Hi, the walking group needs a six-legged research robot for gait experiments. We'd build about one a year, and students will assemble it, break it and repair it. The gait people want to put any foot where they choose: forward, sideways and up, each on its own. A front foot should reach onto an 80 mm block to feel whether it's safe. The controller has to know which feet are carrying and roughly how much.

It walks on a dry lab floor, in a test track 400 mm wide, at 40 mm/s or better, with 100 g of extra sensors on its back. Keep the robot itself under 2 kg. It's tethered: the bench has a 6 V supply limited to 40 A, with a stop switch, and a computer with ordinary USB that works out the gait. It should get 1.5 m away from the bench. When someone hits the stop it may sag to the floor, but it mustn't break.

Legs will get damaged, so a student should be able to take one off and put a spare on with hand tools, without opening the body. Money: about €2,500 for one robot, all parts and outside shop work included. We have no budget for production tooling. How it's made and who makes it is up to you.

## Design

## What one foot has to carry

40 mm/s settles the gait. If three feet stand while three step, a 44 mm stride in 0.8 s gives 55 mm/s. Moving one leg at a time at that pace spreads the 44 mm over five such steps: 11 mm/s, far too slow.

With three feet down, the middle foot stands alone on its side and carries half the weight. At the brief's limit that is (2.0 + 0.1) × 9.81 / 2 = 10.3 N. My piece-by-piece estimate, 1.95 kg on the feet with payload, gives 9.6 N.

## Three joints a leg, hung like a pendulum

Free placement in three directions needs three driven joints a leg, eighteen in all. The first swings the leg fore and aft about a level axis across the body. The second lifts the thigh and the third bends the knee. The links are 28, 74 and 92 mm, and the sole is 20 mm beyond the last.

| Choice | Taken | Alternative, and why it loses |
|---|---|---|
| Hip axis | level, across the body | Vertical: at half a stride the foot is √(66² + 22²) = 70 mm from the hip, 42 mm outboard of the lift axis. Lift then needs 0.36 N m, over its steady 0.33 |
| Drive | standard hobby servo | Serial-bus actuator: a fifth of the budget over eighteen joints is €28 each, and I expect only a hobby servo at that price |
| Lift and knee support | fork, horn one side and bearing the other | Horn alone: the spline would take side moments. Over the fork's 51 mm, 1 N m is only 20 N a side |
| Foot sensing | force-sensing film | Switch: says yes or no, not how much |

The level axis has a price: the swing servo carries load that a vertical axis would spare it.

## Torque at each joint

The servo stalls at 1 N m; I take a third of that, 0.33 N m, as steady. In walking, the middle foot stands 110 mm from the body's centreline, 38 mm outboard of its lift axis.

- **Lift:** 10.3 × 0.038 = 0.39 N m. Thigh and shin, about 0.18 kg centred 39 mm out, give back 0.07, leaving 0.32.
- **Knee:** the thigh slopes 31°, so the knee is 74 × cos 31° − 38 = 25 mm outboard of the foot: 0.26 N m.
- **Swing:** 10.3 × 0.022 = 0.23 N m at the end of a stride. An end leg stands 23 to 67 mm from its hip line, but carries less the further out it gets: at most 0.24.

Each 10 mm further out costs lift another 0.10 N m, so the feet stay tucked in. Stepping asks little over 100°/s on average; the servo gives 350.

Two 2 mm dowels on a 14 mm circle take each horn's torque, 1 / 0.014 = 71 N each at stall. The screws only clamp.

## Keeping the leg's weight off the swing shaft

The six swing servos lie back to back in three pairs, 1.4 mm apart, with their horn faces 88 mm apart across the body. That leaves no room for a bearing opposite the horn. A 20 × 27 × 4 mm thin-section bearing therefore surrounds each horn, in a housing held by the servo's ear screws. It takes 10.3 × 0.0685 = 0.71 N m, a couple of about 30 N across its ball circle; its static rating is 700 N.

At lift and knee, the servo is part of the link. It stands over a back plate, on four posts at the knee, and on two posts and the knee yoke's stem at the lift joint. The plate's stud carries a 3 × 8 × 4 mm bearing. The outer ring floats 0.5 mm each way in the clear rear arm, so servo height tolerance strains nothing.

## A foot that weighs

A TPU cap, stiff liner and steel plunger form one rigid sole. It slides along the shin and presses only on the sensor film. Lifted, it drops 1.2 mm and hangs by the cap's lip, which frees the sensor. At the gait's worst lean, 31°, the film sees cos 31° = 86% of an upright load, less guide friction.

## One robot a year: how each piece is made

| Pieces | Material | Process and what it asks |
|---|---|---|
| Chassis, 1.2 mm; thigh and shin plates, 1.5 mm | aluminium 5052-H32 | laser-cut, anodised; chassis and shins folded; bend reliefs, and clinched parts clear of edges |
| Hip and knee yokes | acetal | milled, tapped |
| Fork arms, 3 mm | clear PC | milled; a groove keys each to its yoke |
| Cross frames | PA6 | milled, tapped |
| Posts | acetal | turned, with flats to hold |
| Pivot spacers | brass C360 | turned, faced to length |
| Swing housings, foot cores and liners, controller cover | PA12 | powder-printed; only the plunger guide is drilled |
| Foot caps | TPU | powder-printed; rubber ones would need a mould |
| Two boards | FR4 | etched, soldered |
| Sensor plate | FR4 | routed, drilled |

Clear arms let a student see whether the horn sits flat behind them. Anaerobic thread locker cracks polycarbonate, so it is banned: centre screws have a dry patch, horn screws get solvent-free lacquer.

Servos, horns, bearings, dowels, studs, the sensor plate's nylon spacers, connectors and sensor films are bought.

## Power, leads and slack

Eighteen servos at 2 A stall draw 36 A. Over 2 m of paired 4 mm² wire that drops about 0.6 V. The lower board fuses each side at 25 A and gives each servo a resettable fuse; the upper board is the controller. A separate lead from a USB converter brings 5 V and serial data, so the controller stays on at a stop. Lift, knee and foot leads have about 20 mm to spare at the worst joint angles.

## Assembly, and swapping a leg

Plates get their studs after anodising. Each foot is built as a unit, then shin and thigh become one leg module. The chassis takes cross frames, swing servos and housings; legs follow, rear first, so the driver has a clear run. The boards follow, and the leads plug into them. The sensor plate goes on top, with the sensors already screwed to it.

To swap a leg, pull three plugs and undo two screws in the front hip arm. The leg slides forward off its rear bearing seat and out. Neighbours may need swinging aside. On a middle or rear leg the hip in front can block a straight driver, so those screws need a short angled key.

## Check against the brief

| Target | Verdict |
|---|---|
| 40 mm/s | 55 planned; to be tested |
| 100 g payload | load not shown yet: with the sensors near the middle, the estimated mass asks 9.6 × 0.038 − 0.07 = 0.29 N m of the lift joint against 0.33. At the full 2 kg it is 0.32. Both are too close to pass without a test. The sensors screw to a drilled plate on the two rear board posts, its ten M3 holes centred over the body. Flat on the board it would meet the 16 mm cover, so 20 mm spacers lift it, and it ends behind the controller's leads. With its fixings it adds 10 g, or 0.002 N m at the lift joint, which the 0.29 includes |
| Under 2 kg | not shown: 1.62 kg budget, up to 1.87 by adding pieces, only 6.5% under the limit; to be weighed before release, and any excess cut from yokes and plates |
| 400 mm track | met: 330 mm over the shins in mid-step; the tether leaves over the left edge |
| Foot placement; 80 mm block | reach met: three joints; the block takes 56° of swing (limit 60) and 120° of knee bend (limit 135). The shin then leans 59° and the film sees about half the load, so feeling the foothold is to be tested |
| Load at each foot | film covers 0.2 to 20 N; calibration to be tested |
| 6 V, 40 A; USB | met: 36 A at stall; USB converter on the tether |
| 1.5 m from the bench | met: 2 m of tether spans 1.5 m from a bench up to √(2² − 1.5²) = 1.3 m above the robot's clip |
| Leg swap | met: two screws, three plugs |
| Survives a stop | to be tested: I estimate 3.3 N m in the shin, which yields near 7; servo gears, clear arms and yokes still need such a sum |
| Dry floor | to be tested with the TPU caps; nothing is sealed against water |
| One a year, €2,500 | not costed; hobby servos, cut and printed parts suit one a year, but all parts and outside work have to be priced against the €2,500 before anything is ordered. A mould for rubber foot caps would be tooling, for which there is no budget, so the caps are powder-printed in TPU. Their grip on the floor and their stretch over the liner, 17% at the lip, are to be tested |

The trade-offs, and what they leave open:

- Lift has almost no steady margin at 2 kg. If the robot weighs near that, the middle feet must stand 5 mm closer in: 0.27 N m at lift, 0.30 at the knee.
- There are no brakes, so the body sinks without power.
- Neighbouring legs share swing space, and only the gait software keeps them apart. The controller still needs joint limits of its own that hold whatever gait is sent.
- A servo with a moulded lead boot would not fit between the posts, so servos must be ordered with bare wires at the case, which a supplier has yet to confirm.

design.py (build123d, millimetres) builds the pieces and their assembly, and ends with product, the parts list, where each made piece names the folder of its shop programs. Its other words: bodies: what moves as one, the first standing still; joins: how the copies of a body hold; joints: a tree, each at 0 in the pose drawn; stops: copies that meet at the end of a range; cables: drawn only; order: each copy with the way it comes from, and how far; show: about six seconds of the product at work; yearly: how many are made in a year; spec: the ratings, loads, sizes and flows of such a product; drives: what moves each axis; tools: tool points with their payload; balances: it walks, flies, swims or balances. Part 1 of 2:

FILE: design.py
"""Tethered research hexapod: six legs of three hobby servos each, on a channel chassis with two stacked boards."""

import math

from build123d import *


# ---- Skeleton
HIP_Z = 147  # swing axes above the floor
HIP_PITCH = 90  # from one pair of legs to the next
HORN_X = 44  # middle of the body to the face of a swing horn
COXA = 28  # swing horn to lift axis
THIGH = 74  # lift axis to knee
SHIN = 92  # knee to the centre of the foot's ball
FOOT_R = 20
FOOT_Y = 6  # the foot lies behind the middle of the forks
SWING_RANGE = (-60, 60)  # from plumb, positive toward the rear
LIFT_RANGE = (-60, 90)  # positive below level
KNEE_RANGE = (0, 135)  # bend, to just short of where the shin meets the knee yoke

# Each leg: side, row, swing, slope of the shin, height of the sole.
LEGS = {
    "front right": (1, -1, -30, 97, 0),
    "middle right": (1, 0, 18, 97, 0),
    "rear right": (1, 1, 33, 91, 0),
    "front left": (-1, -1, -34, 90, 0),
    "middle left": (-1, 0, 20, 78, 26),
    "rear left": (-1, 1, 6, 84, 0),
}

# ---- Standard hobby servo, 25-tooth spline; heights from the underside of its ears
SERVO_L, SERVO_W = 40.4, 20
SERVO_UP, SERVO_DOWN = 10, 26.7
SERVO_AXIS = 10.1  # output from the nearer end of the case
SERVO_MID = SERVO_L / 2 - SERVO_AXIS
EAR_L, EAR_T = 54.5, 2.5
EAR_PITCH, EAR_ROWS = 49.5, 10
EAR_HOLES = [(SERVO_MID + a * EAR_PITCH / 2, b * EAR_ROWS / 2) for a in (-1, 1) for b in (-1, 1)]
COLLAR_D, COLLAR_TOP, GEAR_D, GEAR_AT = 13, 11.6, 10, 8
RIB_T, RIB_H = 1.4, 2.5
CASE_R, CASE_BLEND = 1, 0.8  # at its corners, and round the edges of its covers
CASE_SCREW_D, CASE_SCREW_IN, CASE_SCREW_WELL = 3.4, 3, 1.4  # four close the case, sunk in the rear cover
SPLINE_D, SPLINE_ROOT, SPLINE_TEETH, SPLINE_TOP = 5.9, 5.4, 25, 15.4
OUTPUT_TAP = 6
LEAD_DOWN = 22.7  # where the lead leaves the case
HORN_D, HORN_T, HORN_TOP = 20, 3, 16.6
HORN_HUB_D, HORN_H = 8.6, 4.5
HORN_PCD = 14  # four M3
HORN_HOLES = [(HORN_PCD / 2 * math.cos(math.radians(a)), HORN_PCD / 2 * math.sin(math.radians(a))) for a in range(45, 360, 90)]
HORN_DOWELS = [(a * HORN_PCD / 2, 0) for a in (-1, 1)]  # they carry the torque, 71 N each at stall

# ---- Screws and sheet
M3, M3_TAP, M3_CLOSE, M3_FREE = 3, 2.5, 3.2, 3.4  # drilled holes are close, laser-cut ones free
TAP_DEPTH, SHORT_TAP, RUN_OUT = 9, 7.5, 2.5  # the tap drill goes RUN_OUT further than the tap
HEAD_D, HEAD_H = 5.7, 1.65  # ISO 7380 M3
FLANGE_D, FLANGE_T, FLANGED_HEAD_D = 6.9, 0.7, 5.2  # ISO 7380-2 M3
DOWEL_D, DOWEL_L = 2, 6  # ISO 2338
DOWEL_TIGHT, DOWEL_PRESS, DOWEL_FREE = DOWEL_D - 0.03, DOWEL_D - 0.02, DOWEL_D + 0.02  # pressed into acetal; pressed dry into a horn; a slip fit
DOWEL_LEAD_IN = 0.2
TAPPING_PILOT = 2.3  # for ST2.9 in PA12
SHEET, BEND_R = 1.5, 1.5
BEND_OUT = BEND_R + SHEET
LEAD_IN = 0.4

# ---- Forks. In a link x runs outward along it and y rearward along its axis, from the middle of the fork.
SPAN = 48  # between the arms
FORK_W = 24
YOKE_T = 6
RECESS_D, RECESS_H = 21, 1  # lets the hip yoke's screws end flush with the horn
YOKE_HOLE_D, YOKE_HOLE_AT = 9, 17  # lightens a yoke
ARM_T, ARM_NOSE, ARM_HEEL, ARM_R = 3, 12, 3, 2
GROOVE_W, GROOVE_H, GROOVE_R = YOKE_T + 0.05, 1.2, 0.3  # across each arm; its flanks key the arm to the yoke
YOKE_L = SPAN + 2 * GROOVE_H
ARM_SCREWS = 16  # apart
ARM_WINDOW_W, ARM_WEB = 15, 3  # lightens a bearing arm
HORN_BORE = 6  # clears the centre screw's head
KNEE_REACH = 34  # back of the knee yoke's bar to the knee
STEM_L, STEM_W = 9, 16
EAR_Y = HORN_TOP - SPAN / 2
POST_D, POST_L, POST_EDGE = 6, 27.5, 0.2
POST_FLATS, FLAT_L = 5, 5  # a gripper or spanner holds a post by them while its screws are driven
PLATE_Y = EAR_Y + POST_L  # inner face of a back plate
STEM_FOOT, STEM_R = 7.5, 3  # the stem widens toward the thigh plate, for two dowels
STEM_DOWELS, STEM_DOWEL_DEPTH = [(36.5, a * 8.8) for a in (-1, 1)], 5  # along and across the thigh
KNEE_POCKETS = [(-9, 13, 19, 4.5), (8, 22, 9, 4.5), (-5, 17, 12, 8)]  # from, to, width, depth: they lighten the knee yoke
POCKET_R = 3
PLATE_W, PLATE_TOP, PLATE_R = 22, 18.5, 3
VENT_AT, VENT = 18, (24, 12)  # lightens a back plate and cools the servo's motor
BEARING_D, BEARING_W, RACES = 8, 4, (4.6, 6.8)  # 693
SEAT_D = BEARING_D + 0.03  # the outer ring floats in its arm, 0.5 each way, so a taller or lower servo strains nothing
SEAT_LEAD_IN = 0.3
SPACER_D = 5
BEARING_Y = (SPAN + ARM_T - BEARING_W) / 2
SPACER_L = BEARING_Y - PLATE_Y - SHEET
STUD_L, STUD_PLAIN = 12, 2  # self-clinching flush-head stud FH-M3-12: overall, and without thread
STUD_HOLE = 3  # +0.08/0 and not countersunk: the mounting hole of an FH-M3, which is smaller than an M3 clinch nut's or standoff's
STUD_HEAD_D, STUD_HEAD_T = 4.6, 0.3  # flush with the plate's inner face; the lock nut draws it against the sheet
STUD_RIBS, STUD_RIB_R, STUD_RIB_W, STUD_RIB_H = 12, 2.2, 0.3, 0.1  # under the head, out to that radius: they keep the stud from turning
STUD_NECK_D, STUD_NECK_ROOT, STUD_NECK_TOP = 2.3, 0.5, 1.3  # it takes the metal that the head displaces, which locks behind the collar

# ---- Swing bearing: a 6704 round the horn leads the leg's bending moment past the spline into the chassis
RING_BORE, RING_D, RING_W, RING_RACES = 20, 27, 4, (22.2, 24.8)
RING_GAP = 0.5  # to the hip yoke
RING_Z = HORN_TOP - RING_GAP - RING_W
RING_SEAT, RING_SHOULDER, HORN_PLAY = RING_D + 0.3, 25.4, 0.04  # both rings are set in epoxy with the horn on its spline, which lines them up
HOUSING_L = EAR_PITCH + 8
HOUSING_D, HOUSING_WALL, HOUSING_PAD, HOUSING_TOE, CASE_PLAY = 31, 1.5, 2, 4, 0.3

# ---- Shin and foot
WEB_Z = 12  # inner face of the shin's web, outboard of the knee
WEB_FRONT, WEB_TIP = -12, 11
WEB_SHOULDER, FLANGE_END, BEND_RELIEF = 34, 41, 2  # down from the knee
WEB_BACK = PLATE_Y - BEND_R  # where the flange's bend starts
LIP_ROOT, LIP_TIP = 10, 7  # the flange runs on to the foot, so deep; the shin yields at 7 N m, and a fall asks 3.3
SKIRT = 5  # the foot reaches this far above the ball's centre
TAB_X = SHIN - SKIRT
TAB_FRONT, TAB_REAR = FOOT_Y - 15, WEB_BACK - 1
LIP_END = TAB_X - BEND_OUT - BEND_RELIEF
FOOT_SCREWS = [(-5, -7), (-5, 7)]  # outboard and rearward of the ball's centre
TAIL_AT, TAIL_SLOT = 6, (3.5, 16)
# Cap, liner and plunger are one rigid sole. It slides in the core, keyed against turning, and along the shin bears on nothing but the sensor
# Drop and headroom are both more than the 1.1 by which liner, core, plunger and sensor can stray together, so no foot needs a shim.
SOLE_DROP = 1.2  # a lifted sole falls so far off the sensor, and hangs by the cap's lip on the core's rim
HEADROOM = 1.5  # over a loaded sole: from cap to tab, from hub to guide and from key to lid
CAP_WALL, GLUE_GAP = 1.2, 0.05
CAP_TOP = SKIRT - HEADROOM
LINER_R, LINER_WALL, LINER_RIBS = FOOT_R - CAP_WALL - GLUE_GAP, 1, 6
LINER_TOP = CAP_TOP - CAP_WALL  # the cap's lip lies on it
LIP_R, SOLE_PLAY = 16, 0.75
KEY_W, KEY_R, KEY_PLAY = 2, 13.5, 0.4  # a rib in the liner, from that radius out, runs in a slot of the core; a foot at its limit of grip puts 5 N on it
CORE_R, CORE_WALL, BOSS_D, BOSS_L = LINER_R - LINER_WALL - SOLE_PLAY, 1.2, 6.5, 10
PLUNGER_D, PLUNGER_L, PLUNGER_SEAT = 3, 20, 3.2  # ISO 2338
GUIDE_BORE, GUIDE_D, GUIDE_L = PLUNGER_D + 0.2, 7, 12.5  # the ball's centre lies within the guide, so the sole cannot cock
SENSOR_D, SENSOR_T, PUCK_D, PUCK_H = 7.6, 0.3, 4, 0.5
PUCK_PLAY = 0.5  # under the puck, so that the core never presses it
TAIL_W, TAIL_OUT, TAIL_R, TAIL_UP = 6.4, 5, 2.5, 6.8  # the tail bears no tighter bend, and turns up so far from the middle
PLUNGER_Z = SKIRT - SENSOR_T - PUCK_H - PLUNGER_L

# ---- Body; heights from the swing axes
WALL_X = HORN_X - HORN_TOP  # outer face of the chassis
CHASSIS_T = 1.2  # also the radius inside its bends
FRAME_L, FRAME_T = 2 * (WALL_X - CHASSIS_T) - 0.2, 6  # it slips in between the walls, which spring onto it as the screws are driven
FRAME_WINDOW, FRAME_WEB, FRAME_R = (26.5, 9), 3, 1.5  # a servo's plug passes on each side of the web
FIN_W, TENON_W, CUT_PLAY, RELIEF_D = 11, 4, 0.3, 2.2  # the fin reaches up to the deck, its tenon in a slot
FRAME_ROWS = [row * HIP_PITCH - along for row in (-1, 0, 1) for along, _ in EAR_HOLES[::2]]
CHASSIS_FRONT, CHASSIS_REAR, CHASSIS_R = -129, 109, 2
DECK_Z, WALL_FOOT = 18, -14
UNDER_DECK = DECK_Z - CHASSIS_T
WINDOW = (SERVO_L + 0.5, SERVO_W + 0.5)
LEAD_NOTCH = (2, 5)
WALL_SLOT, WALL_SLOTS = (24, 16), [-55, 35]  # cable ways
EDGING_T, EDGING_LIP, EDGING_GAP = 0.6, 1.5, 1  # the gap lies between the strip's ends
STANDOFF_D, STANDOFF_L, STANDOFF_X = 4.2, 8, 19
STANDOFF_EDGE = 6.5  # from a standoff's middle to a window; it needs 6 to clinch without pushing the edge out
STANDOFFS = [(a * STANDOFF_X, y) for y in (-63, 3.25, 86) for a in (-1, 1)]
DECK_WINDOW_W, DECK_WINDOW_R = 2 * (STANDOFF_X - STANDOFF_EDGE), 4  # between a pair of standoffs
DECK_WINDOWS = [(-55, DECK_WINDOW_W, 28), (-10, DECK_WINDOW_W, 37), (35, 40, 28), (77, DECK_WINDOW_W, 31)]  # middle, width, length
BOARD_W, BOARD_T, BOARD_R = 64, 1.6, 2
BOARD_FRONT, LOWER_REAR, UPPER_REAR = -75, 95, 23
BOARD_POST_L = 41
BOARD_POSTS = [(x, y) for y in (-70, 18) for x in (-27, 27)]
LOWER_Z = UNDER_DECK + STANDOFF_L
UPPER_Z = LOWER_Z + BOARD_T + BOARD_POST_L
SENSOR_FRONT, SENSOR_REAR = -10, 24  # the sensor plate stands on the two rear posts and ends behind the controller's leads
SENSOR_GRID = (10, 10, 5, 2)  # its M3 holes, centred over the body
SENSOR_SPACER_L = 20  # leaves 4 above the controller's cover, for the heads of the sensors' screws
SENSOR_Z = UPPER_Z + BOARD_T + SENSOR_SPACER_L
COVER_AT, COVER_SIZE, COVER_H = (-5, -27), (51, 62), 16
COVER_R, COVER_EDGE, COVER_WALL = 8, 4, 1.2
COVER_SCREWS = [(COVER_AT[0] + a * (COVER_SIZE[0] / 2 - 6), COVER_AT[1] + b * (COVER_SIZE[1] / 2 - 6)) for a in (-1, 1) for b in (-1, 1)]

# ---- Connectors: KK 254 (2.54 pitch, 0.64 square pins, polarised) and XT90
PIN_PITCH, PIN, PIN_HOLE, CONTACT_GRIP = 2.54, 0.64, 1.19, 0.04
SOCKET_W, SOCKET_BASE, SOCKET_H = 5.8, 3.2, 11
PIN_TAIL, PIN_TIP = 3.2, 10.8
PLUG_W, PLUG_H = 4.8, 12.8
PLUG_TOP = SOCKET_BASE + PLUG_H
SOCKET_X = 28
LEG_SOCKETS = {-1: -61, 0: -19, 1: 48}  # first socket of each row of legs
SOCKET_STEPS = {"foot": 0, "knee": 8, "lift": 17.5, "swing": 27}
LOWER_LINK, UPPER_LINK, LINK_WAYS = (17, -34), (26.5, -46), 10
LOGIC_INLET = (26.5, -20)
XT_PITCH, XT_HOLE, XT_SIZE, XT_H, XT_PLUG_H = 10.9, 3.8, (20.8, 10.4), 24.6, 9
XT_PIN, XT_TAIL, XT_TIP, XT_BACK, XT_WELL, XT_CAP = 4.5, 3, 23.5, 2.5, 11.5, 6
POWER_INLET = (0, BOARD_FRONT + XT_H)  # its mouth is at the board's front edge
USB_SHELL, USB_GRIP, USB_WELL = (12, 4.5, 12), (16, 8, 30), 3  # USB type A
WIRE_D, FOOT_WIRE_D, POWER_WIRE_D = 1.2, 1.0, 3.6
TIE_W, TIE_T, TIE_HEAD = 2.5, 1, (5, 4.7, 3.6)
TIE_AT, TIE_HALF = 24, 11.3  # along the thigh; inside of the strap
TETHER_D, LEADS_D = 7.4, 4.2  # round the tether, and round a knee lead with its foot lead
CLIP_W, CLIP_T, CLIP_REACH = 8, 1, 10

OUT, IN, REAR, FRONT, TOP, BOTTOM = (1, 0, 0), (-1, 0, 0), (0, 1, 0), (0, -1, 0), (0, 0, 1), (0, 0, -1)
UP = (Align.CENTER, Align.CENTER, Align.MIN)
DOWN = (Align.CENTER, Align.CENTER, Align.MAX)


def socket_at(leg, what):
    side, row = LEGS[leg][:2]
    return side * SOCKET_X, LEG_SOCKETS[row] + SOCKET_STEPS[what]


def pins(ways):
    return [(k - (ways - 1) / 2) * PIN_PITCH for k in range(ways)]


def blind_hole(diameter, depth):
    """From z = 0 down, with the drill's point."""
    with BuildPart(mode=Mode.PRIVATE) as hole:
        Cylinder(diameter / 2, depth, align=DOWN)
        with Locations((0, 0, -depth)):
            Cone(0, diameter / 2, diameter / 2 / math.tan(math.radians(59)), align=DOWN)
    return hole.part


def tapped_hole(depth):
    drilled = blind_hole(M3_TAP, depth + RUN_OUT)
    with BuildPart(mode=Mode.PRIVATE) as hole:
        add(drilled)
        Cylinder(M3 / 2, depth, align=DOWN)
    return hole.part


TAPPED_HOLE, SHORT_HOLE, DOWEL_HOLE = tapped_hole(TAP_DEPTH), tapped_hole(SHORT_TAP), blind_hole(DOWEL_TIGHT, STEM_DOWEL_DEPTH)


def mouths(part, diameter, z):
    """The rims of the holes of that diameter in a level face."""
    return part.edges().filter_by(GeomType.CIRCLE).filter_by(lambda e: abs(2 * e.radius - diameter) < 0.01 and abs(e.arc_center.Z - z) < 0.01)


# ======== Made pieces: legs
def yoke_bar():
    """The bar of a fork, along x. Each end sits in an arm's groove, and has two tapped holes."""
    with BuildPart(mode=Mode.PRIVATE) as bar:
        Box(YOKE_L, FORK_W, YOKE_T, align=UP)
        chamfer(bar.edges().filter_by(Axis.Y), LEAD_IN)
        with Locations(*[Plane((a * YOKE_L / 2, b * ARM_SCREWS / 2, YOKE_T / 2), z_dir=(a, 0, 0)) for a in (-1, 1) for b in (-1, 1)]):
            add(SHORT_HOLE, mode=Mode.SUBTRACT)
    return bar.part


def make_hip_yoke():
    bar = yoke_bar()
    with BuildPart() as yoke:
        add(bar)
        with Locations((0, 0, YOKE_T)):
            Hole(RECESS_D / 2, RECESS_H)
            Hole(HORN_BORE / 2)
            with Locations(*HORN_HOLES):
                Hole(M3_CLOSE / 2)
            with Locations(*HORN_DOWELS):
                Hole(DOWEL_FREE / 2)
            with GridLocations(2 * YOKE_HOLE_AT, 0, 2, 1):
                Hole(YOKE_HOLE_D / 2)
        chamfer(mouths(yoke, DOWEL_FREE, 0), SEAT_LEAD_IN)
    return yoke.part


def stem_outline():
    with BuildSketch(mode=Mode.PRIVATE) as outline:
        with Locations((PLATE_Y, 0)):
            Rectangle(POST_L, STEM_W, align=(Align.MAX, Align.CENTER))
            Rectangle(STEM_FOOT, FORK_W, align=(Align.MAX, Align.CENTER))
        fillet(outline.vertices().group_by(Axis.X)[1].filter_by(lambda v: abs(v.Y) < FORK_W / 2 - 1), STEM_R)
    return outline.sketch


def on_stem(holes):
    """Where holes of the thigh plate lie across the knee yoke, and how high."""
    return [(across, along - (THIGH - KNEE_REACH)) for along, across in holes]


def make_knee_yoke():
    """The stem stands between the lift servo's far ear and the thigh plate."""
    bar, stem = yoke_bar(), stem_outline()
    with BuildPart() as yoke:
        add(bar)
        extrude(stem, STEM_L, dir=BOTTOM)
        for x, way in ((EAR_Y, -1), (PLATE_Y, 1)):
            with Locations(*[Plane((x, *hole), z_dir=(way, 0, 0)) for hole in on_stem(EAR_HOLES[2:])]):
                add(TAPPED_HOLE, mode=Mode.SUBTRACT)
        with Locations(*[Plane((PLATE_Y, *hole), z_dir=OUT) for hole in on_stem(STEM_DOWELS)]):
            add(DOWEL_HOLE, mode=Mode.SUBTRACT)
        with Locations((-YOKE_HOLE_AT, 0)):
            Hole(YOKE_HOLE_D / 2)
        for start, end, width, depth in KNEE_POCKETS:
            with BuildSketch(Plane.XY.offset(YOKE_T)):
                with Locations(((start + end) / 2, 0)):
                    RectangleRounded(end - start, width, POCKET_R)
            extrude(amount=-depth, mode=Mode.SUBTRACT)
    return yoke.part


def arm_outline(reach):
    with BuildSketch(mode=Mode.PRIVATE) as outline:
        with Locations((ARM_NOSE, 0)):
            RectangleRounded(ARM_NOSE + reach + ARM_HEEL, FORK_W, ARM_R, align=(Align.MAX, Align.CENTER))
    return outline.sketch


def arm_screws(reach):
    return [(YOKE_T / 2 - reach, b * ARM_SCREWS / 2) for b in (-1, 1)]


def arm_window(reach):
    """Its two ends, between the groove and the bearing's seat."""
    return YOKE_T + ARM_WEB - reach, -BEARING_D / 2 - ARM_WEB


def fork_arm(reach):
    """A clear arm, with the joint's axis at the origin, the yoke toward -x and its inner face at z = 0."""
    outline = arm_outline(reach)
    with BuildPart(mode=Mode.PRIVATE) as arm:
        extrude(outline, ARM_T)
        with BuildSketch(Plane.XZ):
            with Locations((YOKE_T / 2 - reach, 0)):
                RectangleRounded(GROOVE_W, 2 * GROOVE_H, GROOVE_R)
        extrude(amount=FORK_W, both=True, mode=Mode.SUBTRACT)
        with Locations(*arm_screws(reach)):
            Hole(M3_CLOSE / 2)
    return arm.part


def horn_arm(reach):
    plain = fork_arm(reach)
    with BuildPart() as arm:
        add(plain)
        Hole(HORN_BORE / 2)
        with Locations(*HORN_HOLES):
            Hole(M3_CLOSE / 2)
        with Locations(*HORN_DOWELS):
            Hole(DOWEL_FREE / 2)
        chamfer(mouths(arm, DOWEL_FREE, 0), SEAT_LEAD_IN)
    return arm.part


def bearing_arm(reach):
    plain, (start, end) = fork_arm(reach), arm_window(reach)
    with BuildPart() as arm:
        add(plain)
        Hole(SEAT_D / 2)
        chamfer(mouths(arm, SEAT_D, 0), SEAT_LEAD_IN)
        with BuildSketch():
            with Locations(((start + end) / 2, 0)):
                RectangleRounded(end - start, ARM_WINDOW_W, POCKET_R)
        extrude(amount=ARM_T, mode=Mode.SUBTRACT)
    return arm.part


def make_hip_horn_arm():
    return horn_arm(COXA)


def make_hip_bearing_arm():
    return bearing_arm(COXA)


def make_knee_horn_arm():
    return horn_arm(KNEE_REACH)


def make_knee_bearing_arm():
    return bearing_arm(KNEE_REACH)


def thigh_blank():
    end = THIGH - KNEE_REACH - 0.2
    with BuildSketch(mode=Mode.PRIVATE) as blank:
        with Locations(((end - PLATE_TOP) / 2, 0)):
            RectangleRounded(end + PLATE_TOP, PLATE_W, PLATE_R)
        Circle(STUD_HOLE / 2, mode=Mode.SUBTRACT)
        with Locations(*EAR_HOLES):
            Circle(M3_FREE / 2, mode=Mode.SUBTRACT)
        with Locations((VENT_AT, 0)):
            SlotOverall(*VENT, mode=Mode.SUBTRACT)
    return blank.sketch


def clinched(drilled, face):
    """A plate once its stud is pressed in from face: head and ribs have sunk into the sheet, whose metal fills the stud's neck."""
    stud = make_stud()
    with BuildPart() as plate:
        add(drilled)
        with Locations(face):
            Cylinder(STUD_HOLE / 2, SHEET, align=UP)
            add(stud, mode=Mode.SUBTRACT)
    return plate.part


def drilled_thigh_plate():
    blank = thigh_blank()
    with BuildPart() as plate:
        extrude(blank, SHEET)
        with Locations(*STEM_DOWELS):
            Hole(DOWEL_FREE / 2)
    return plate.part


def make_thigh_plate():
    return clinched(drilled_thigh_plate(), Plane.XY)


def bent_leg(corner, end):
    """Section of a flange that leaves the shin's web round a bend and runs inboard to end."""
    with BuildSketch(mode=Mode.PRIVATE) as section:
        with Locations((corner, WEB_Z - BEND_R)):
            Circle(BEND_OUT)
            Circle(BEND_R, mode=Mode.SUBTRACT)
            Rectangle(BEND_OUT, BEND_OUT, align=Align.MIN, mode=Mode.INTERSECT)
        with Locations((corner + BEND_R, end)):
            Rectangle(SHEET, WEB_Z - BEND_R - end, align=Align.MIN)
    return section.sketch


def web_outline():
    """From the top of the flange's bend round the front edge and the tab's bend to the relief at the flange's lower end."""
    toe = TAB_X - BEND_OUT
    return [(-PLATE_TOP, WEB_BACK), (-PLATE_TOP, WEB_TIP), (WEB_SHOULDER, WEB_FRONT), (FLANGE_END, WEB_FRONT), (toe, TAB_FRONT),
            (toe, TAB_REAR), (LIP_END, TAB_REAR), (LIP_END, WEB_BACK)]


def flange_outline():
    """Along the shin and outboard, as far as the bend: wide behind the servo, and a tapering lip below it."""
    inboard, face, bend = -PLATE_W / 2, WEB_Z + SHEET, WEB_Z - BEND_R
    with BuildSketch(mode=Mode.PRIVATE) as outline:
        Polygon((-PLATE_TOP, bend), (-PLATE_TOP, inboard), (FLANGE_END, inboard), (FLANGE_END, face - LIP_ROOT), (LIP_END, face - LIP_TIP), (LIP_END, bend), align=None)
        fillet(outline.vertices().filter_by(lambda v: v.Y < bend - 1), PLATE_R)
        Circle(STUD_HOLE / 2, mode=Mode.SUBTRACT)
        with Locations(*EAR_HOLES):
            Circle(M3_FREE / 2, mode=Mode.SUBTRACT)
        with Locations((VENT_AT, 0)):
            SlotOverall(*VENT, mode=Mode.SUBTRACT)
    return outline.sketch


def drilled_shin_plate():
    """A web outboard of the knee servo, a flange behind it for the posts and the stud, and a tab for the foot."""
    flange, corner, tab = flange_outline(), bent_leg(WEB_BACK, WEB_Z - BEND_R - 1), bent_leg(TAB_X - BEND_OUT, -PLATE_W / 2)
    with BuildPart() as plate:
        with BuildSketch(Plane.XY.offset(WEB_Z)):
            Polygon(*web_outline(), align=None)
        extrude(amount=SHEET)
        extrude(Plane.XZ.offset(-TAB_REAR) * tab, TAB_REAR - TAB_FRONT, dir=FRONT)
        fillet(plate.edges().group_by(Axis.Z)[0].filter_by(Axis.X), PLATE_R)
        extrude(Plane.YZ.offset(-PLATE_TOP) * corner, PLATE_TOP + LIP_END, dir=OUT)
        extrude(Plane.XZ.offset(-PLATE_Y) * flange, SHEET, dir=REAR)
        with BuildSketch(Plane.YZ.offset(TAB_X)):
            with Locations(*[(FOOT_Y + back, out) for out, back in FOOT_SCREWS]):
                Circle(M3_FREE / 2)
            with Locations((FOOT_Y, TAIL_AT)):
                SlotOverall(TAIL_SLOT[1], TAIL_SLOT[0])
        extrude(amount=-SHEET, mode=Mode.SUBTRACT)
    return plate.part


def make_right_shin_plate():
    return clinched(drilled_shin_plate(), Plane((0, PLATE_Y, 0), OUT, REAR))


def make_left_shin_plate():
    right = make_right_shin_plate()
    with BuildPart() as plate:
        mirror(right, Plane.XY)
    return plate.part


def tapped_post(length):
    with BuildPart() as post:
        Cylinder(POST_D / 2, length, align=UP)
        chamfer(post.edges().filter_by(GeomType.CIRCLE), POST_EDGE)
        with Locations((0, 0, length / 2)), GridLocations(0, POST_FLATS + POST_D, 1, 2):
            Box(POST_D, POST_D, FLAT_L, mode=Mode.SUBTRACT)
        with Locations(Plane.XY.offset(length), Plane((0, 0, 0), z_dir=(0, 0, -1))):
            add(TAPPED_HOLE, mode=Mode.SUBTRACT)
    return post.part


def make_servo_post():
    return tapped_post(POST_L)


def make_pivot_spacer():
    with BuildPart() as spacer:
        Cylinder(SPACER_D / 2, SPACER_L, align=UP)
        Hole(M3_CLOSE / 2)
    return spacer.part


def dome(radius, top):
    """A half ball about the origin, with a straight skirt up to top."""
    with BuildPart(mode=Mode.PRIVATE) as solid:
        with BuildSketch(Plane.XZ):
            with BuildLine():
                Polyline((0, -radius), (0, top), (radius, top), (radius, 0))
                RadiusArc((radius, 0), (0, -radius), radius)
            make_face()
        revolve(axis=Axis.Z)
    return solid.part


def make_foot_core():
    """The lid of the foot, screwed under the shin's tab. It guides the plunger and the liner's key, and leaves the sensor room."""
    crown, rim, room = LIP_R - SOLE_PLAY, LINER_TOP - SOLE_DROP, SENSOR_T + PUCK_H + PUCK_PLAY
    under, lid, slot = rim - CORE_WALL, SKIRT - CORE_WALL, KEY_W / 2 + KEY_PLAY
    with BuildPart() as core:
        with BuildSketch(Plane.XZ):
            Polygon((0, SKIRT - GUIDE_L), (GUIDE_D / 2, SKIRT - GUIDE_L), (GUIDE_D / 2, lid), (crown - CORE_WALL, lid),
                    (crown - CORE_WALL, under), (CORE_R, under), (CORE_R, rim), (crown, rim), (crown, SKIRT), (0, SKIRT), align=None)
        revolve(axis=Axis.Z)
        chamfer(mouths(core, 2 * CORE_R, under), LEAD_IN)
        with BuildSketch(Plane.YZ.offset(KEY_R)):  # the key's slot, with a lead-in
            flank = [(slot + LEAD_IN, under), (slot, under + LEAD_IN), (slot, lid)]
            Polygon(*flank, *[(-y, z) for y, z in flank[::-1]], align=None)
        extrude(amount=FOOT_R - KEY_R, mode=Mode.SUBTRACT)
        with BuildSketch(Plane.XY.offset(SKIRT)):
            with Locations(*FOOT_SCREWS):
                Circle(BOSS_D / 2)
            for screw in FOOT_SCREWS:  # a web from each boss to the guide
                SlotCenterPoint((screw[0] / 2, screw[1] / 2), screw, CORE_WALL)
        extrude(amount=-BOSS_L)
        for more, mode in ((CORE_WALL, Mode.ADD), (0, Mode.SUBTRACT)):
            with BuildSketch(Plane.XY.offset(SKIRT)):
                with Locations((TAIL_AT / 2 - 0.5, 0)):
                    RectangleRounded(SENSOR_D + TAIL_AT + 2 * more, SENSOR_D + 1 + 2 * more, POCKET_R + more)
            extrude(amount=-room - more, mode=mode)
        Hole(GUIDE_BORE / 2)
        chamfer(mouths(core, GUIDE_BORE, SKIRT - GUIDE_L), LEAD_IN)
        with Locations(*[(x, y, SKIRT) for x, y in FOOT_SCREWS]):
            Hole(TAPPING_PILOT / 2, BOSS_L)
    return core.part


def make_foot_liner():
    """A stiff dome inside the cap; wherever the floor meets it, its ribs bring the load to the plunger."""
    ball, room, hub = dome(LINER_R, LINER_TOP), dome(LINER_R - LINER_WALL, LINER_TOP), SKIRT - GUIDE_L - HEADROOM
    with BuildPart() as liner:
        with BuildSketch(Plane.XY.offset(hub)):
            Circle(GUIDE_D / 2)
            with PolarLocations(LINER_R / 2, LINER_RIBS, 180 / LINER_RIBS):
                Rectangle(LINER_R, LINER_WALL)
        extrude(amount=-FOOT_R)
        with BuildSketch(Plane.YZ.offset(KEY_R)) as key:
            with Locations((0, LINER_TOP)):
                Rectangle(KEY_W, FOOT_R, align=(Align.CENTER, Align.MAX))
            chamfer(key.vertices().group_by(Axis.Y)[-1], LEAD_IN)
        extrude(amount=FOOT_R - KEY_R)
        add(ball, mode=Mode.INTERSECT)
        add(ball - room)
        with Locations((0, 0, PLUNGER_Z)):
            Cylinder(PLUNGER_SEAT / 2, PLUNGER_L, align=UP, mode=Mode.SUBTRACT)
        chamfer(mouths(liner, PLUNGER_SEAT, hub), LEAD_IN)
    return liner.part


def cap_outside():
    return dome(FOOT_R, CAP_TOP)


def cap_inside():
    ball = dome(FOOT_R - CAP_WALL, LINER_TOP)
    with BuildPart(mode=Mode.PRIVATE) as room:
        add(ball)
        Cylinder(LIP_R, SKIRT, align=UP)
    return room.part


def make_foot_cap():
    outside, inside = cap_outside(), cap_inside()
    with BuildPart() as cap:
        add(outside)
        add(inside, mode=Mode.SUBTRACT)
    return cap.part


# ======== Made pieces: body
def wall_openings():
    """Three servo windows, each with its ear holes and a notch for the lead, and two cable ways."""
    with BuildSketch() as openings:
        with GridLocations(HIP_PITCH, 0, 3, 1):
            with Locations((-SERVO_MID, 0)):
                Rectangle(*WINDOW)
            with Locations((WINDOW[0] / 2 - SERVO_MID, 0)):
                Rectangle(2 * LEAD_NOTCH[0], LEAD_NOTCH[1])
            with Locations(*[(-along, across) for along, across in EAR_HOLES]):
                Circle(M3_FREE / 2)
        with Locations(*[(y, 0) for y in WALL_SLOTS]):
            SlotOverall(*WALL_SLOT)
    return openings.sketch


def deck_openings():
    with BuildSketch() as openings:
        with Locations(*STANDOFFS):
            Circle(STANDOFF_D / 2)
        with Locations(*[(0, y) for y in FRAME_ROWS]):
            Rectangle(TENON_W + CUT_PLAY, FRAME_T + CUT_PLAY)
        for y, width, length in DECK_WINDOWS:
            with Locations((0, y)):
                RectangleRounded(width, length, DECK_WINDOW_R)
    return openings.sketch


def make_chassis():
    """A channel, open below. Its walls carry the swing servos, its deck the boards."""
    wall, deck = wall_openings(), deck_openings()
    with BuildPart() as chassis:
        with BuildSketch(Plane.XZ.offset(-CHASSIS_REAR)):
            for half, top, radius, mode in ((WALL_X, DECK_Z, 2 * CHASSIS_T, Mode.ADD), (WALL_X - CHASSIS_T, UNDER_DECK, CHASSIS_T, Mode.SUBTRACT)):
                with Locations((0, WALL_FOOT)):
                    RectangleRounded(2 * half, 2 * (top - WALL_FOOT), radius, mode=mode)
            split(bisect_by=Plane.XZ.offset(-WALL_FOOT), keep=Keep.BOTTOM)
        extrude(amount=CHASSIS_REAR - CHASSIS_FRONT)
        fillet(chassis.edges().group_by(Axis.Z)[0].filter_by(Axis.X), CHASSIS_R)
        extrude(Plane.YZ * wall, WALL_X, dir=OUT, both=True, mode=Mode.SUBTRACT)
        extrude(Plane.XY.offset(DECK_Z) * deck, CHASSIS_T, dir=BOTTOM, mode=Mode.SUBTRACT)
    return chassis.part


def frame_outline(tenon=CHASSIS_T):
    """Two bars from wall to wall, a web between them, and a fin up to the deck; y is up."""
    height, gap = EAR_ROWS + FRAME_T, EAR_ROWS - FRAME_T
    with BuildSketch(mode=Mode.PRIVATE) as outline:
        Rectangle(FRAME_L, height)
        chamfer(outline.vertices().group_by(Axis.Y)[-1], LEAD_IN)
        Rectangle(FRAME_L, gap, mode=Mode.SUBTRACT)
        Rectangle(*FRAME_WINDOW, mode=Mode.SUBTRACT)
        Rectangle(FRAME_WEB, height)
        with Locations((0, height / 2)):
            Rectangle(FIN_W, UNDER_DECK - height / 2, align=(Align.CENTER, Align.MIN))
        fillet(outline.vertices().filter_by(lambda v: abs(v.X) < FRAME_WINDOW[0] / 2 + 1 and gap / 2 + 1 < abs(v.Y) < UNDER_DECK - 1), FRAME_R)
        with Locations((0, UNDER_DECK)):
            Rectangle(TENON_W, tenon, align=(Align.CENTER, Align.MIN))
        chamfer(outline.vertices().group_by(Axis.Y)[-1], LEAD_IN)
    return outline.sketch


FRAME_RELIEFS = [(a * (TENON_W / 2 + RELIEF_D / 3), UNDER_DECK + RELIEF_D / 3) for a in (-1, 1)]  # let the fin sit down on the deck


def make_cross_frame():
    """It ties the walls together at the ears of a pair of swing servos."""
    outline = frame_outline()
    with BuildPart() as frame:
        extrude(outline, FRAME_T / 2, both=True)
        with Locations(*FRAME_RELIEFS):
            Hole(RELIEF_D / 2)
        with Locations(*[Plane((a * FRAME_L / 2, b * EAR_ROWS / 2, 0), z_dir=(a, 0, 0)) for a in (-1, 1) for b in (-1, 1)]):
            add(SHORT_HOLE, mode=Mode.SUBTRACT)
    return frame.part


def make_swing_housing():
    """A cap over a swing servo, in the servo's coordinates. The ear screws hold it, and it holds the swing bearing."""
    near, far, roof, top = SERVO_MID - HOUSING_L / 2, SERVO_MID + HOUSING_L / 2, SERVO_UP + CASE_PLAY, RING_Z + RING_W - RING_GAP
    with BuildPart() as housing:
        with BuildSketch(Plane.XZ):
            Polygon((near, EAR_T), (far, EAR_T), (far, EAR_T + HOUSING_TOE), (HOUSING_D / 2, roof), (0, roof), (0, RING_Z), (near, RING_Z), align=None)
        extrude(amount=SERVO_W / 2 + CASE_PLAY + HOUSING_WALL, both=True)
        with Locations((0, 0, roof)):
            Cylinder(HOUSING_D / 2, top - roof, align=UP)
            Cylinder(RING_SHOULDER / 2, top, align=UP, mode=Mode.SUBTRACT)
            with Locations((GEAR_AT, 0)):
                Cylinder(GEAR_D / 2 + CASE_PLAY, top, align=UP, mode=Mode.SUBTRACT)
        with Locations((0, 0, RING_Z)):
            Cylinder(RING_SEAT / 2, top, align=UP, mode=Mode.SUBTRACT)
        chamfer(mouths(housing, RING_SEAT, top), LEAD_IN)
        with Locations((SERVO_MID, 0)):  # room for the case and its ribs
            Box(SERVO_L + 2 * CASE_PLAY, SERVO_W + 2 * CASE_PLAY, roof, align=UP, mode=Mode.SUBTRACT)
            Box(HOUSING_L, RIB_T + 2 * CASE_PLAY, EAR_T + RIB_H + CASE_PLAY, align=UP, mode=Mode.SUBTRACT)
        with BuildSketch(Plane.XY.offset(EAR_T + HOUSING_PAD)):  # a well for each screw's head, open at the end
            for along, across in EAR_HOLES:
                SlotCenterPoint((along + math.copysign(HEAD_D, along), across), (along, across), HEAD_D + 2 * CASE_PLAY)
        extrude(amount=top, mode=Mode.SUBTRACT)
        with Locations(*EAR_HOLES):
            Hole(M3_FREE / 2)
    return housing.part


def make_board_post():
    return tapped_post(BOARD_POST_L)


def bare_board(rear, screws, sockets):
    with BuildPart() as board:
        with BuildSketch():
            with Locations((0, (BOARD_FRONT + rear) / 2)):
                RectangleRounded(BOARD_W, rear - BOARD_FRONT, BOARD_R)
            with Locations(*screws):
                Circle(M3_CLOSE / 2, mode=Mode.SUBTRACT)
            with Locations(*[(x, y + step) for (x, y), ways in sockets for step in pins(ways)]):
                Circle(PIN_HOLE / 2, mode=Mode.SUBTRACT)
        extrude(amount=BOARD_T)
    return board.part


def make_servo_board():
    sockets = [(socket_at(leg, what), 2 if what == "foot" else 3) for leg in LEGS for what in SOCKET_STEPS]
    bare = bare_board(LOWER_REAR, BOARD_POSTS + STANDOFFS, [*sockets, (LOWER_LINK, LINK_WAYS)])
    with BuildPart() as board:
        add(bare)
        with Locations(POWER_INLET), GridLocations(XT_PITCH, 0, 2, 1):
            Hole(XT_HOLE / 2)
    return board.part


def make_controller_board():
    return bare_board(UPPER_REAR, BOARD_POSTS + COVER_SCREWS, [(UPPER_LINK, LINK_WAYS), (LOGIC_INLET, 4)])


def make_controller_cover():
    with BuildPart() as cover:
        with BuildSketch():
            with Locations(COVER_AT):
                RectangleRounded(*COVER_SIZE, COVER_R)
        extrude(amount=COVER_H)
        fillet(cover.edges().group_by(Axis.Z)[-1], COVER_EDGE)
        offset(amount=-COVER_WALL, openings=cover.faces().sort_by(Axis.Z)[0])
        with Locations(*COVER_SCREWS):
            Cylinder(BOSS_D / 2, COVER_H - 1, align=UP)
            Cylinder(TAPPING_PILOT / 2, BOSS_L, align=UP, mode=Mode.SUBTRACT)
    return cover.part


def make_sensor_plate():
    """It carries added sensors over the middle of the body."""
    with BuildPart() as plate:
        with BuildSketch():
            with Locations((0, (SENSOR_FRONT + SENSOR_REAR) / 2)):
                RectangleRounded(BOARD_W, SENSOR_REAR - SENSOR_FRONT, BOARD_R)
            with Locations(*BOARD_POSTS[2:]):
                Circle(M3_CLOSE / 2, mode=Mode.SUBTRACT)
            with GridLocations(*SENSOR_GRID):
                Circle(M3_CLOSE / 2, mode=Mode.SUBTRACT)
        extrude(amount=BOARD_T)
    return plate.part


# ======== Bought pieces
def spline_section(play=0):
    corners = [((SPLINE_ROOT if k % 2 else SPLINE_D) / 2 + play, k * math.pi / SPLINE_TEETH) for k in range(2 * SPLINE_TEETH)]
    return [(r * math.cos(a), r * math.sin(a)) for r, a in corners]


def make_servo_case():
    """The output's axis is z and the long end lies toward +x. The M3 eyelets in its 4.4 mm ear holes are one with the case"""
    with BuildPart() as case:
        with BuildSketch(Plane.XY.offset(-SERVO_DOWN)):
            with Locations((SERVO_MID, 0)):
                RectangleRounded(SERVO_L, SERVO_W, CASE_R)
        extrude(amount=SERVO_DOWN + SERVO_UP)
        fillet(case.edges().filter_by(Plane.XY), CASE_BLEND)
        with Locations((SERVO_MID, 0, -SERVO_DOWN)), GridLocations(SERVO_L - 2 * CASE_SCREW_IN, SERVO_W - 2 * CASE_SCREW_IN, 2, 2):
            Cylinder(CASE_SCREW_D / 2 + 0.3, CASE_SCREW_WELL, align=UP, mode=Mode.SUBTRACT)
            with Locations((0, 0, CASE_SCREW_WELL)):
                Cylinder(CASE_SCREW_D / 2, CASE_SCREW_WELL - 0.2, align=DOWN)
            for size in ((2, 0.5), (0.5, 2)):  # a cross recess in each head
                Box(*size, 1, align=UP, mode=Mode.SUBTRACT)
        with BuildSketch(Plane.XY.offset(-2), Plane.XY.offset(-20)):  # seams of gear cover, housing and rear cover
            with Locations((SERVO_MID, 0)):
                Rectangle(SERVO_L + 1, SERVO_W + 1)
                Rectangle(SERVO_L - 0.8, SERVO_W - 0.8, mode=Mode.SUBTRACT)
        extrude(amount=0.3, mode=Mode.SUBTRACT)
        with BuildSketch():
            with Locations((SERVO_MID, 0)):
                RectangleRounded(EAR_L, SERVO_W, 1.6)
            with Locations(*EAR_HOLES):
                Circle(M3_CLOSE / 2, mode=Mode.SUBTRACT)
        extrude(amount=EAR_T)
        with BuildSketch(Plane.XZ):  # a rib on each ear
            with Locations((SERVO_MID, EAR_T)):
                Trapezoid(EAR_L - 2, RIB_H, 24, align=(Align.CENTER, Align.MIN))
        extrude(amount=RIB_T / 2, both=True)
        with BuildSketch(Plane.XY.offset(SERVO_UP)):  # collar and the cover of the last gear
            Circle(COLLAR_D / 2)
            with Locations((GEAR_AT, 0)):
                Circle(GEAR_D / 2)
        extrude(amount=COLLAR_TOP - SERVO_UP)
        with Locations((0, 0, COLLAR_TOP)):
            Hole(SPLINE_D / 2 + 0.05, 4)
        with Locations((-SERVO_AXIS, 0, -LEAD_DOWN)):  # where the lead comes out
            Box(3, 3 * WIRE_D + 0.6, WIRE_D + 0.6, mode=Mode.SUBTRACT)
    return case.part


def make_servo_output():
    with BuildPart() as output:
        with Locations((0, 0, COLLAR_TOP)):
            Cylinder(SPLINE_D / 2, 4, align=DOWN)
        with BuildSketch(Plane.XY.offset(COLLAR_TOP)):
            Polygon(*spline_section(), align=None)
        extrude(amount=SPLINE_TOP - COLLAR_TOP)
        with Locations((0, 0, SPLINE_TOP)):
            Hole(M3 / 2, OUTPUT_TAP)
    return output.part


def make_horn():
    """Its face is z = 0. The two dowel holes are drilled and reamed in the bought horn, in a jig that its tapped holes locate"""
    # The dowels are pressed in before the horn goes on its spline, down to an anvil under its back.
    with BuildPart() as horn:
        Cylinder((HORN_D - HORN_PLAY) / 2, HORN_T, align=DOWN)
        chamfer(horn.edges().group_by(Axis.Z)[0], SEAT_LEAD_IN)
        Cylinder(HORN_HUB_D / 2, HORN_H, align=DOWN)
        Hole(M3_CLOSE / 2)
        with BuildSketch(Plane.XY.offset(SPLINE_TOP - HORN_TOP)):
            Polygon(*spline_section(0.02), align=None)
        extrude(amount=-HORN_H, mode=Mode.SUBTRACT)
        with Locations(*HORN_HOLES):
            Hole(M3 / 2)
        with Locations(*HORN_DOWELS):
            Hole(DOWEL_PRESS / 2)
        chamfer(mouths(horn, DOWEL_PRESS, 0), DOWEL_LEAD_IN)
    return horn.part


def make_dowel(diameter, length):
    with BuildPart() as dowel:
        Cylinder(diameter / 2, length, align=UP)
        chamfer(dowel.edges().filter_by(GeomType.CIRCLE), diameter / 10)
    return dowel.part


def make_inner_ring(bore, race, width):
    with BuildPart() as ring:
        Cylinder(race / 2, width, align=UP)
        Hole(bore / 2)
    return ring.part


def make_outer_ring(outside, race, shield, width):
    """With balls and shields."""
    with BuildPart() as ring:
        Cylinder(outside / 2, width, align=UP)
        chamfer(ring.edges().filter_by(GeomType.CIRCLE), 0.15)
        with Locations((0, 0, 0), (0, 0, width)):  # the shields lie back
            Cylinder(shield / 2, 0.6, mode=Mode.SUBTRACT)
        Hole(race / 2 + 0.02)
    return ring.part


def make_button_screw(length, flanged=False):
    crown, edge = (FLANGED_HEAD_D / 2, FLANGE_T) if flanged else (HEAD_D / 2, 0.25)
    with BuildPart() as screw:
        with BuildSketch(Plane.XZ):
            with BuildLine():
                Polyline((1.2, HEAD_H), (0, HEAD_H), (0, -length), (1.15, -length), (M3 / 2, 0.35 - length), (M3 / 2, 0), (crown, 0), (crown, edge))
                RadiusArc((crown, edge), (1.2, HEAD_H), -3)
            make_face()
        revolve(axis=Axis.Z)
        if flanged:
            Cylinder(FLANGE_D / 2, FLANGE_T, align=UP)
        with BuildSketch(Plane.XY.offset(HEAD_H)):
            RegularPolygon(1, 6, major_radius=False)
        extrude(amount=-1.1, mode=Mode.SUBTRACT)
    return screw.part


def make_tapping_screw():
    with BuildPart() as screw:
        Cylinder(2.75, 2.4, align=UP)
        fillet(screw.edges().group_by(Axis.Z)[-1], 1)
        Cylinder(1.45, 7.2, align=DOWN)
        with Locations((0, 0, -7.2)):
            Cone(0.3, 1.45, 2.3, align=DOWN)
        with Locations((0, 0, 2.4)):
            Box(3, 0.7, 1.4, align=DOWN, mode=Mode.SUBTRACT)
            Box(0.7, 3, 1.4, align=DOWN, mode=Mode.SUBTRACT)
    return screw.part


def make_lock_nut():
    with BuildPart() as nut:
        with BuildSketch():
            RegularPolygon(2.75, 6, major_radius=False)
        extrude(amount=2.4)
        Cylinder(2.6, 4, align=UP)
        chamfer(nut.edges().group_by(Axis.Z)[-1], 0.4)
        Hole(M3 / 2)
    return nut.part


def make_stud():
    """The top of its head is z = 0. Ribs, neck and collar follow, all within the sheet, and then the thread."""
    head, neck, shank = STUD_HEAD_D / 2, STUD_NECK_D / 2, M3 / 2
    with BuildPart() as stud:
        with BuildSketch(Plane.XZ):
            Polygon((0, 0), (head, 0), (head, STUD_HEAD_T), (shank, STUD_HEAD_T), (neck, STUD_NECK_ROOT), (neck, STUD_NECK_TOP),
                    (shank, STUD_NECK_TOP), (shank, STUD_L), (0, STUD_L), align=None)
        revolve(axis=Axis.Z)
        chamfer(mouths(stud, M3, STUD_L), 0.35)
        with BuildSketch():
            with PolarLocations(STUD_RIB_R / 2, STUD_RIBS, 180 / STUD_RIBS):
                Rectangle(STUD_RIB_R, STUD_RIB_W)
        extrude(amount=STUD_HEAD_T + STUD_RIB_H)
    return stud.part


def make_standoff():
    with BuildPart() as standoff:
        Cylinder(STANDOFF_D / 2, STANDOFF_L, align=UP)
        Hole(M3 / 2)
    return standoff.part


def make_plate_spacer():
    with BuildPart() as spacer:
        Cylinder(POST_D / 2, SENSOR_SPACER_L, align=UP)
        Hole(M3_CLOSE / 2)
    return spacer.part


def make_foot_sensor():
    """A film disc under the shin's tab, with a puck for the plunger; its tail curves up through the slot."""
    level = SKIRT - SENSOR_T / 2
    with BuildPart() as sensor:
        with BuildSketch(Plane.XZ):
            with BuildLine():
                FilletPolyline((0, level), (TAIL_UP, level), (TAIL_UP, SKIRT + TAIL_OUT), radius=TAIL_R)
            trace(line_width=SENSOR_T)
        extrude(amount=TAIL_W / 2, both=True)
        with Locations((0, 0, SKIRT)):
            Cylinder(SENSOR_D / 2, SENSOR_T, align=DOWN)
            Cylinder(PUCK_D / 2, SENSOR_T + PUCK_H, align=DOWN)
    return sensor.part


def make_edging():
    """A U-section strip round a cable way; the wall's outer face is z = 0."""
    with BuildPart() as edging:
        with BuildSketch(Plane.XY.offset(EDGING_T)):
            SlotOverall(*[size + 2 * EDGING_LIP for size in WALL_SLOT])
            SlotOverall(*[size - 2 * EDGING_T for size in WALL_SLOT], mode=Mode.SUBTRACT)
            Rectangle(EDGING_GAP, WALL_SLOT[1], align=(Align.CENTER, Align.MIN), mode=Mode.SUBTRACT)
        extrude(amount=-CHASSIS_T - 2 * EDGING_T)
        with BuildSketch():
            Rectangle(2 * WALL_SLOT[0], 2 * WALL_SLOT[1])
            SlotOverall(*WALL_SLOT, mode=Mode.SUBTRACT)
        extrude(amount=-CHASSIS_T, mode=Mode.SUBTRACT)
    return edging.part


def make_socket(ways):
    """Pins along x; the polarising wall stands at -y."""
    with BuildPart() as socket:
        Box(ways * PIN_PITCH, SOCKET_W, SOCKET_BASE, align=UP)
        with Locations((0, 0.4 - SOCKET_W / 2)):
            Box((ways - 1) * PIN_PITCH, 0.8, SOCKET_H, align=UP)
        with Locations(*[(x, 0) for x in pins(ways)]):
            Box(PIN, PIN, SOCKET_BASE, align=UP, mode=Mode.SUBTRACT)
    return socket.part


def make_header_pin():
    with BuildPart() as pin:
        with Locations((0, 0, -PIN_TAIL)):
            Box(PIN, PIN, PIN_TAIL + PIN_TIP, align=UP)
    return pin.part

def make_plug(ways):
    """Drawn where it sits on its socket. Housing and crimp contacts are one solid"""
    face = 0.85 - SOCKET_W / 2
    with BuildPart() as plug:
        with Locations((0, face + PLUG_W / 2, SOCKET_BASE)):
            Box(ways * PIN_PITCH + 0.5, PLUG_W, PLUG_H, align=UP)
        with Locations(*[(a * (ways * PIN_PITCH / 2 - 0.15), face - 0.4, SOCKET_BASE) for a in (-1, 1)]):  # keys, one on each side of the wall
            Box(0.8, 0.8, SOCKET_H - SOCKET_BASE, align=UP)
        with Locations(*[(x, 0, SOCKET_BASE) for x in pins(ways)]):
            Box(PIN - CONTACT_GRIP, PIN, SOCKET_H - SOCKET_BASE, align=UP, mode=Mode.SUBTRACT)
        with Locations(*[(x, 0, PLUG_TOP) for x in pins(ways)]):
            Box(1.8, 1.8, PLUG_TOP - PIN_TIP, align=DOWN, mode=Mode.SUBTRACT)
    return plug.part


def xt_outline(inset):
    """The keyed section of an XT90: two corners are cut off at the minus end."""
    with BuildSketch(mode=Mode.PRIVATE) as section:
        Rectangle(XT_SIZE[0] - 2 * inset, XT_SIZE[1] - 2 * inset)
        chamfer(section.vertices().group_by(Axis.X)[0], 3 - 0.6 * inset)
    return section.sketch


def xt_shell():
    """The male half's housing; its mouth looks along z."""
    outer, inner = xt_outline(0), xt_outline(0.9)
    with BuildPart(mode=Mode.PRIVATE) as shell:
        extrude(Plane.XY.offset(-XT_BACK) * outer, XT_BACK + XT_H)
        extrude(Plane.XY.offset(XT_H) * inner, -XT_WELL, mode=Mode.SUBTRACT)
    return shell.part


def make_power_pin():
    """Its leg goes down into the board, toward +y."""
    with BuildPart() as pin:
        with Locations((0, 0, XT_TIP)):
            Cylinder(XT_PIN / 2, XT_TIP + XT_HOLE / 2, align=DOWN)
        with BuildSketch(Plane.XZ):
            Circle(XT_HOLE / 2 - 0.1)
        extrude(amount=-XT_SIZE[1] / 2 - XT_TAIL)
    return pin.part


def make_power_socket():
    shell, pin = xt_shell(), make_power_pin()
    with BuildPart() as socket:
        add(shell)
        with GridLocations(XT_PITCH, 0, 2, 1):
            add(pin, mode=Mode.SUBTRACT)
    return socket.part


def make_supply_plug():
    """A male half with a cap over its solder cups: the live side of each XT90 pair is the female one."""
    shell, outer = xt_shell(), xt_outline(0)
    with BuildPart() as plug:
        add(shell)
        extrude(outer, -XT_CAP)
        with GridLocations(XT_PITCH, 0, 2, 1):
            Cylinder(XT_PIN / 2, XT_TIP, align=UP)
            Cylinder(POWER_WIRE_D / 2 + 0.2, XT_CAP, align=DOWN, mode=Mode.SUBTRACT)
    return plug.part


def make_power_plug():
    outer, inner = xt_outline(0), xt_outline(0.95)
    with BuildPart() as plug:
        extrude(Plane.XY.offset(XT_H) * outer, XT_PLUG_H)
        extrude(Plane.XY.offset(XT_H) * inner, 0.1 - XT_WELL)
        with Locations((0, 0, XT_H)), GridLocations(XT_PITCH, 0, 2, 1):
            Cylinder((XT_PIN - CONTACT_GRIP) / 2, XT_WELL, align=DOWN, mode=Mode.SUBTRACT)
        with Locations((0, 0, XT_H + XT_PLUG_H)), GridLocations(XT_PITCH, 0, 2, 1):
            Hole(POWER_WIRE_D / 2 + 0.2, XT_PLUG_H)
    return plug.part


def make_usb_plug():
    """The lead comes in at z = 0; the grip holds the converter."""
    with BuildPart() as plug:
        Box(*USB_GRIP, align=DOWN)
        fillet(plug.edges().filter_by(Axis.Z), 2)
        Box(4 * FOOT_WIRE_D + 0.6, FOOT_WIRE_D + 0.6, USB_WELL, align=DOWN, mode=Mode.SUBTRACT)
        with Locations((0, 0, -USB_GRIP[2])):
            Box(*USB_SHELL, align=DOWN)
        with Locations((0, 1, -USB_GRIP[2] - USB_SHELL[2])):
            Box(USB_SHELL[0] - 0.6, 1.9, 8.7, align=UP, mode=Mode.SUBTRACT)
    return plug.part


def cable_tie(inside, head_at):
    """A strap along z round the section inside, with its head at head_at on the -y side."""
    with BuildPart() as tie:
        with BuildSketch():
            offset(inside, TIE_T)
            add(inside, mode=Mode.SUBTRACT)
        extrude(amount=TIE_W / 2, both=True)
        with Locations(head_at):
            Box(TIE_HEAD[0], TIE_HEAD[2], TIE_HEAD[1], align=(Align.CENTER, Align.MAX, Align.CENTER))
        with Locations((head_at[0], head_at[1] - TIE_T)):  # the pawl's pocket
            Box(TIE_HEAD[0] - 2, TIE_HEAD[2], TIE_W + 0.2, align=(Align.CENTER, Align.MAX, Align.CENTER), mode=Mode.SUBTRACT)
    return tie.part


def make_thigh_tie():
    front, back = EAR_Y - SERVO_UP, PLATE_Y + SHEET
    return cable_tie(Pos((front + back) / 2, 0) * RectangleRounded(back - front, 2 * TIE_HALF, 0.3), (0, -TIE_HALF - 0.2))


def make_bundle_tie(bundle):
    return cable_tie(Circle(bundle / 2), (0, -bundle / 2 - 0.2))


def make_tether_clip():
    """A P-clip; the screw is at the origin and the wires run along x, in a loop that hangs down. It is a size under the tether, which spreads it."""
    with BuildPart() as clip:
        with BuildSketch(Plane.YZ):
            with Locations((-CLIP_REACH, CLIP_T - TETHER_D / 2)):
                Circle(TETHER_D / 2 + CLIP_T)
            with Locations((-CLIP_REACH, 0)):
                Rectangle(CLIP_REACH, 2 * CLIP_T, align=Align.MIN)
            with Locations((-CLIP_REACH, CLIP_T - TETHER_D / 2)):
                Circle(TETHER_D / 2, mode=Mode.SUBTRACT)
        extrude(amount=CLIP_W / 2, both=True)
        Cylinder(CLIP_W / 2, 2 * CLIP_T, align=UP)
        Hole(M3_CLOSE / 2)
    return clip.part


def drawn_angles(leg):
    """Swing, lift and knee bend that bring the leg's sole to its height."""
    side, row, swing, slope, sole = LEGS[leg]
    depth = (HIP_Z - FOOT_R - sole + FOOT_Y * math.sin(math.radians(swing))) / math.cos(math.radians(swing))
    lift = math.degrees(math.asin((depth - SHIN * math.sin(math.radians(slope))) / THIGH))
    return swing, lift, slope - lift


def link_frames(leg):
    """The frames of hip, thigh and shin. A left leg's are turned over, so that its horns face forward too."""
    side, row = LEGS[leg][:2]
    swing, lift, bend = drawn_angles(leg)
    hip = Pos(side * HORN_X, row * HIP_PITCH, HIP_Z) * Rot(swing, 0, 0) * Rot(0, 90 - 90 * side, 0)
    thigh = hip * Pos(COXA, 0, 0) * Rot(0, side * lift, 0)
    return hip, thigh, thigh * Pos(THIGH, 0, 0) * Rot(0, side * bend, 0)


BODY = Pos(0, 0, HIP_Z)
FRAMES = {leg: link_frames(leg) for leg in LEGS}


def on(frame, point, z=TOP, x=None):
    """The place in a frame where a piece has its origin at point and its own z along z."""
    return frame * Plane(point, x or (REAR if z[0] else OUT), z).location


def spot(frame, point=(0, 0, 0)):
    return (frame * Pos(*point)).position


def way(frame, direction):
    return spot(frame, direction) - spot(frame)


def listed(vector):
    return [round(v, 4) for v in vector]


# ======== Where each copy goes, what it moves with, and the order of assembly
PLACES, BODIES, JOINS, DRIVEN = {}, {"body": []}, [], {}


def copies(piece, body, *places):
    known = PLACES.setdefault(piece, [])
    names = [f"{piece}-{len(known) + k + 1}" for k in range(len(places))]
    known.extend(places)
    BODIES.setdefault(body, []).extend(names)
    return names


def put(names, frame=None, direction=None, travel=0):
    return {"put": names, "from": listed(way(frame, direction)), "travel": travel} if frame else {"put": names}


def slide_in(names, frame, *moves):
    return {"put": names, "path": [listed(way(frame, move)) for move in moves]}


def screw_in(piece, body, frame, points, direction):
    return put(copies(piece, body, *[on(frame, point, direction) for point in points]), frame, direction, 13)


def press_dowels(body, holder, frame, points, direction):
    """Each point is a dowel's inner end."""
    dowels = copies("Dowel", body, *[on(frame, point, direction) for point in points])
    JOINS.extend([dowel, holder, "press"] for dowel in dowels)
    return put(dowels, frame, direction, DOWEL_L + 1)


def fit_horn(body, face):
    """The horn's name, and the steps that put it on a spline; face is its place."""
    horn, = copies("Horn", body, face)
    dowelled = {"group": f"{horn} with dowels", "steps": [put([horn]), press_dowels(body, horn, face, [(*hole, -HORN_T) for hole in HORN_DOWELS], TOP)]}
    return horn, [dowelled, put([f"@{horn} with dowels"], face, TOP, 8), screw_in("Centre screw", body, face, [(0, 0, 0)], TOP)]


def put_servo(joint, carrier, driven, ears, face):
    """Its case moves with carrier, its output with driven."""
    DRIVEN[joint] = copies("Servo case", carrier, ears) + copies("Servo output", driven, face * Pos(0, 0, -HORN_TOP))
    return put(DRIVEN[joint], ears, TOP, 40)


def swing_places(leg):
    """Of the servo's ears and of the horn's face."""
    side, row = LEGS[leg][:2]
    return on(BODY, (side * WALL_X, row * HIP_PITCH, 0), (side, 0, 0), FRONT), on(FRAMES[leg][0], (0, 0, 0), OUT)


def fit_swing_servo(leg):
    """Steps that screw servo and housing to the wall. The screws get their last turn once the horn has centred the housing."""
    ears, face = swing_places(leg)
    return [put_servo(f"{leg} swing", "body", f"{leg} hip", ears, face), put(copies("Swing housing", "body", ears), ears, TOP, 16),
            screw_in("Housing screw", "body", ears, [(*hole, EAR_T + HOUSING_PAD) for hole in EAR_HOLES], TOP)]


def fit_swing_bearing(leg):
    """Steps that bond the bearing between housing and horn."""
    (ears, face), hip = swing_places(leg), f"{leg} hip"
    horn, horn_steps = fit_horn(hip, face)
    rings = copies("Swing bearing outer", "body", ears * Pos(0, 0, RING_Z)) + copies("Swing bearing inner", hip, ears * Pos(0, 0, RING_Z))
    JOINS.extend([[rings[0], f"Swing housing-{list(LEGS).index(leg) + 1}", "glue"], [rings[1], horn, "glue"]])
    return [put(rings, ears, TOP, 8), *horn_steps]


def back_plate(piece, body, frame, place):
    """The plate's name, and the steps that clinch its stud in."""
    plate, stud = copies(piece, body, place), copies("Pivot stud", body, on(frame, (0, PLATE_Y, 0), REAR))
    JOINS.append([*stud, *plate, "press"])  # clinched: the stud stands on its head, and the anodised plate is pressed down over it until the head is flush
    return plate[0], [put(stud), put(plate, frame, REAR, 14)]
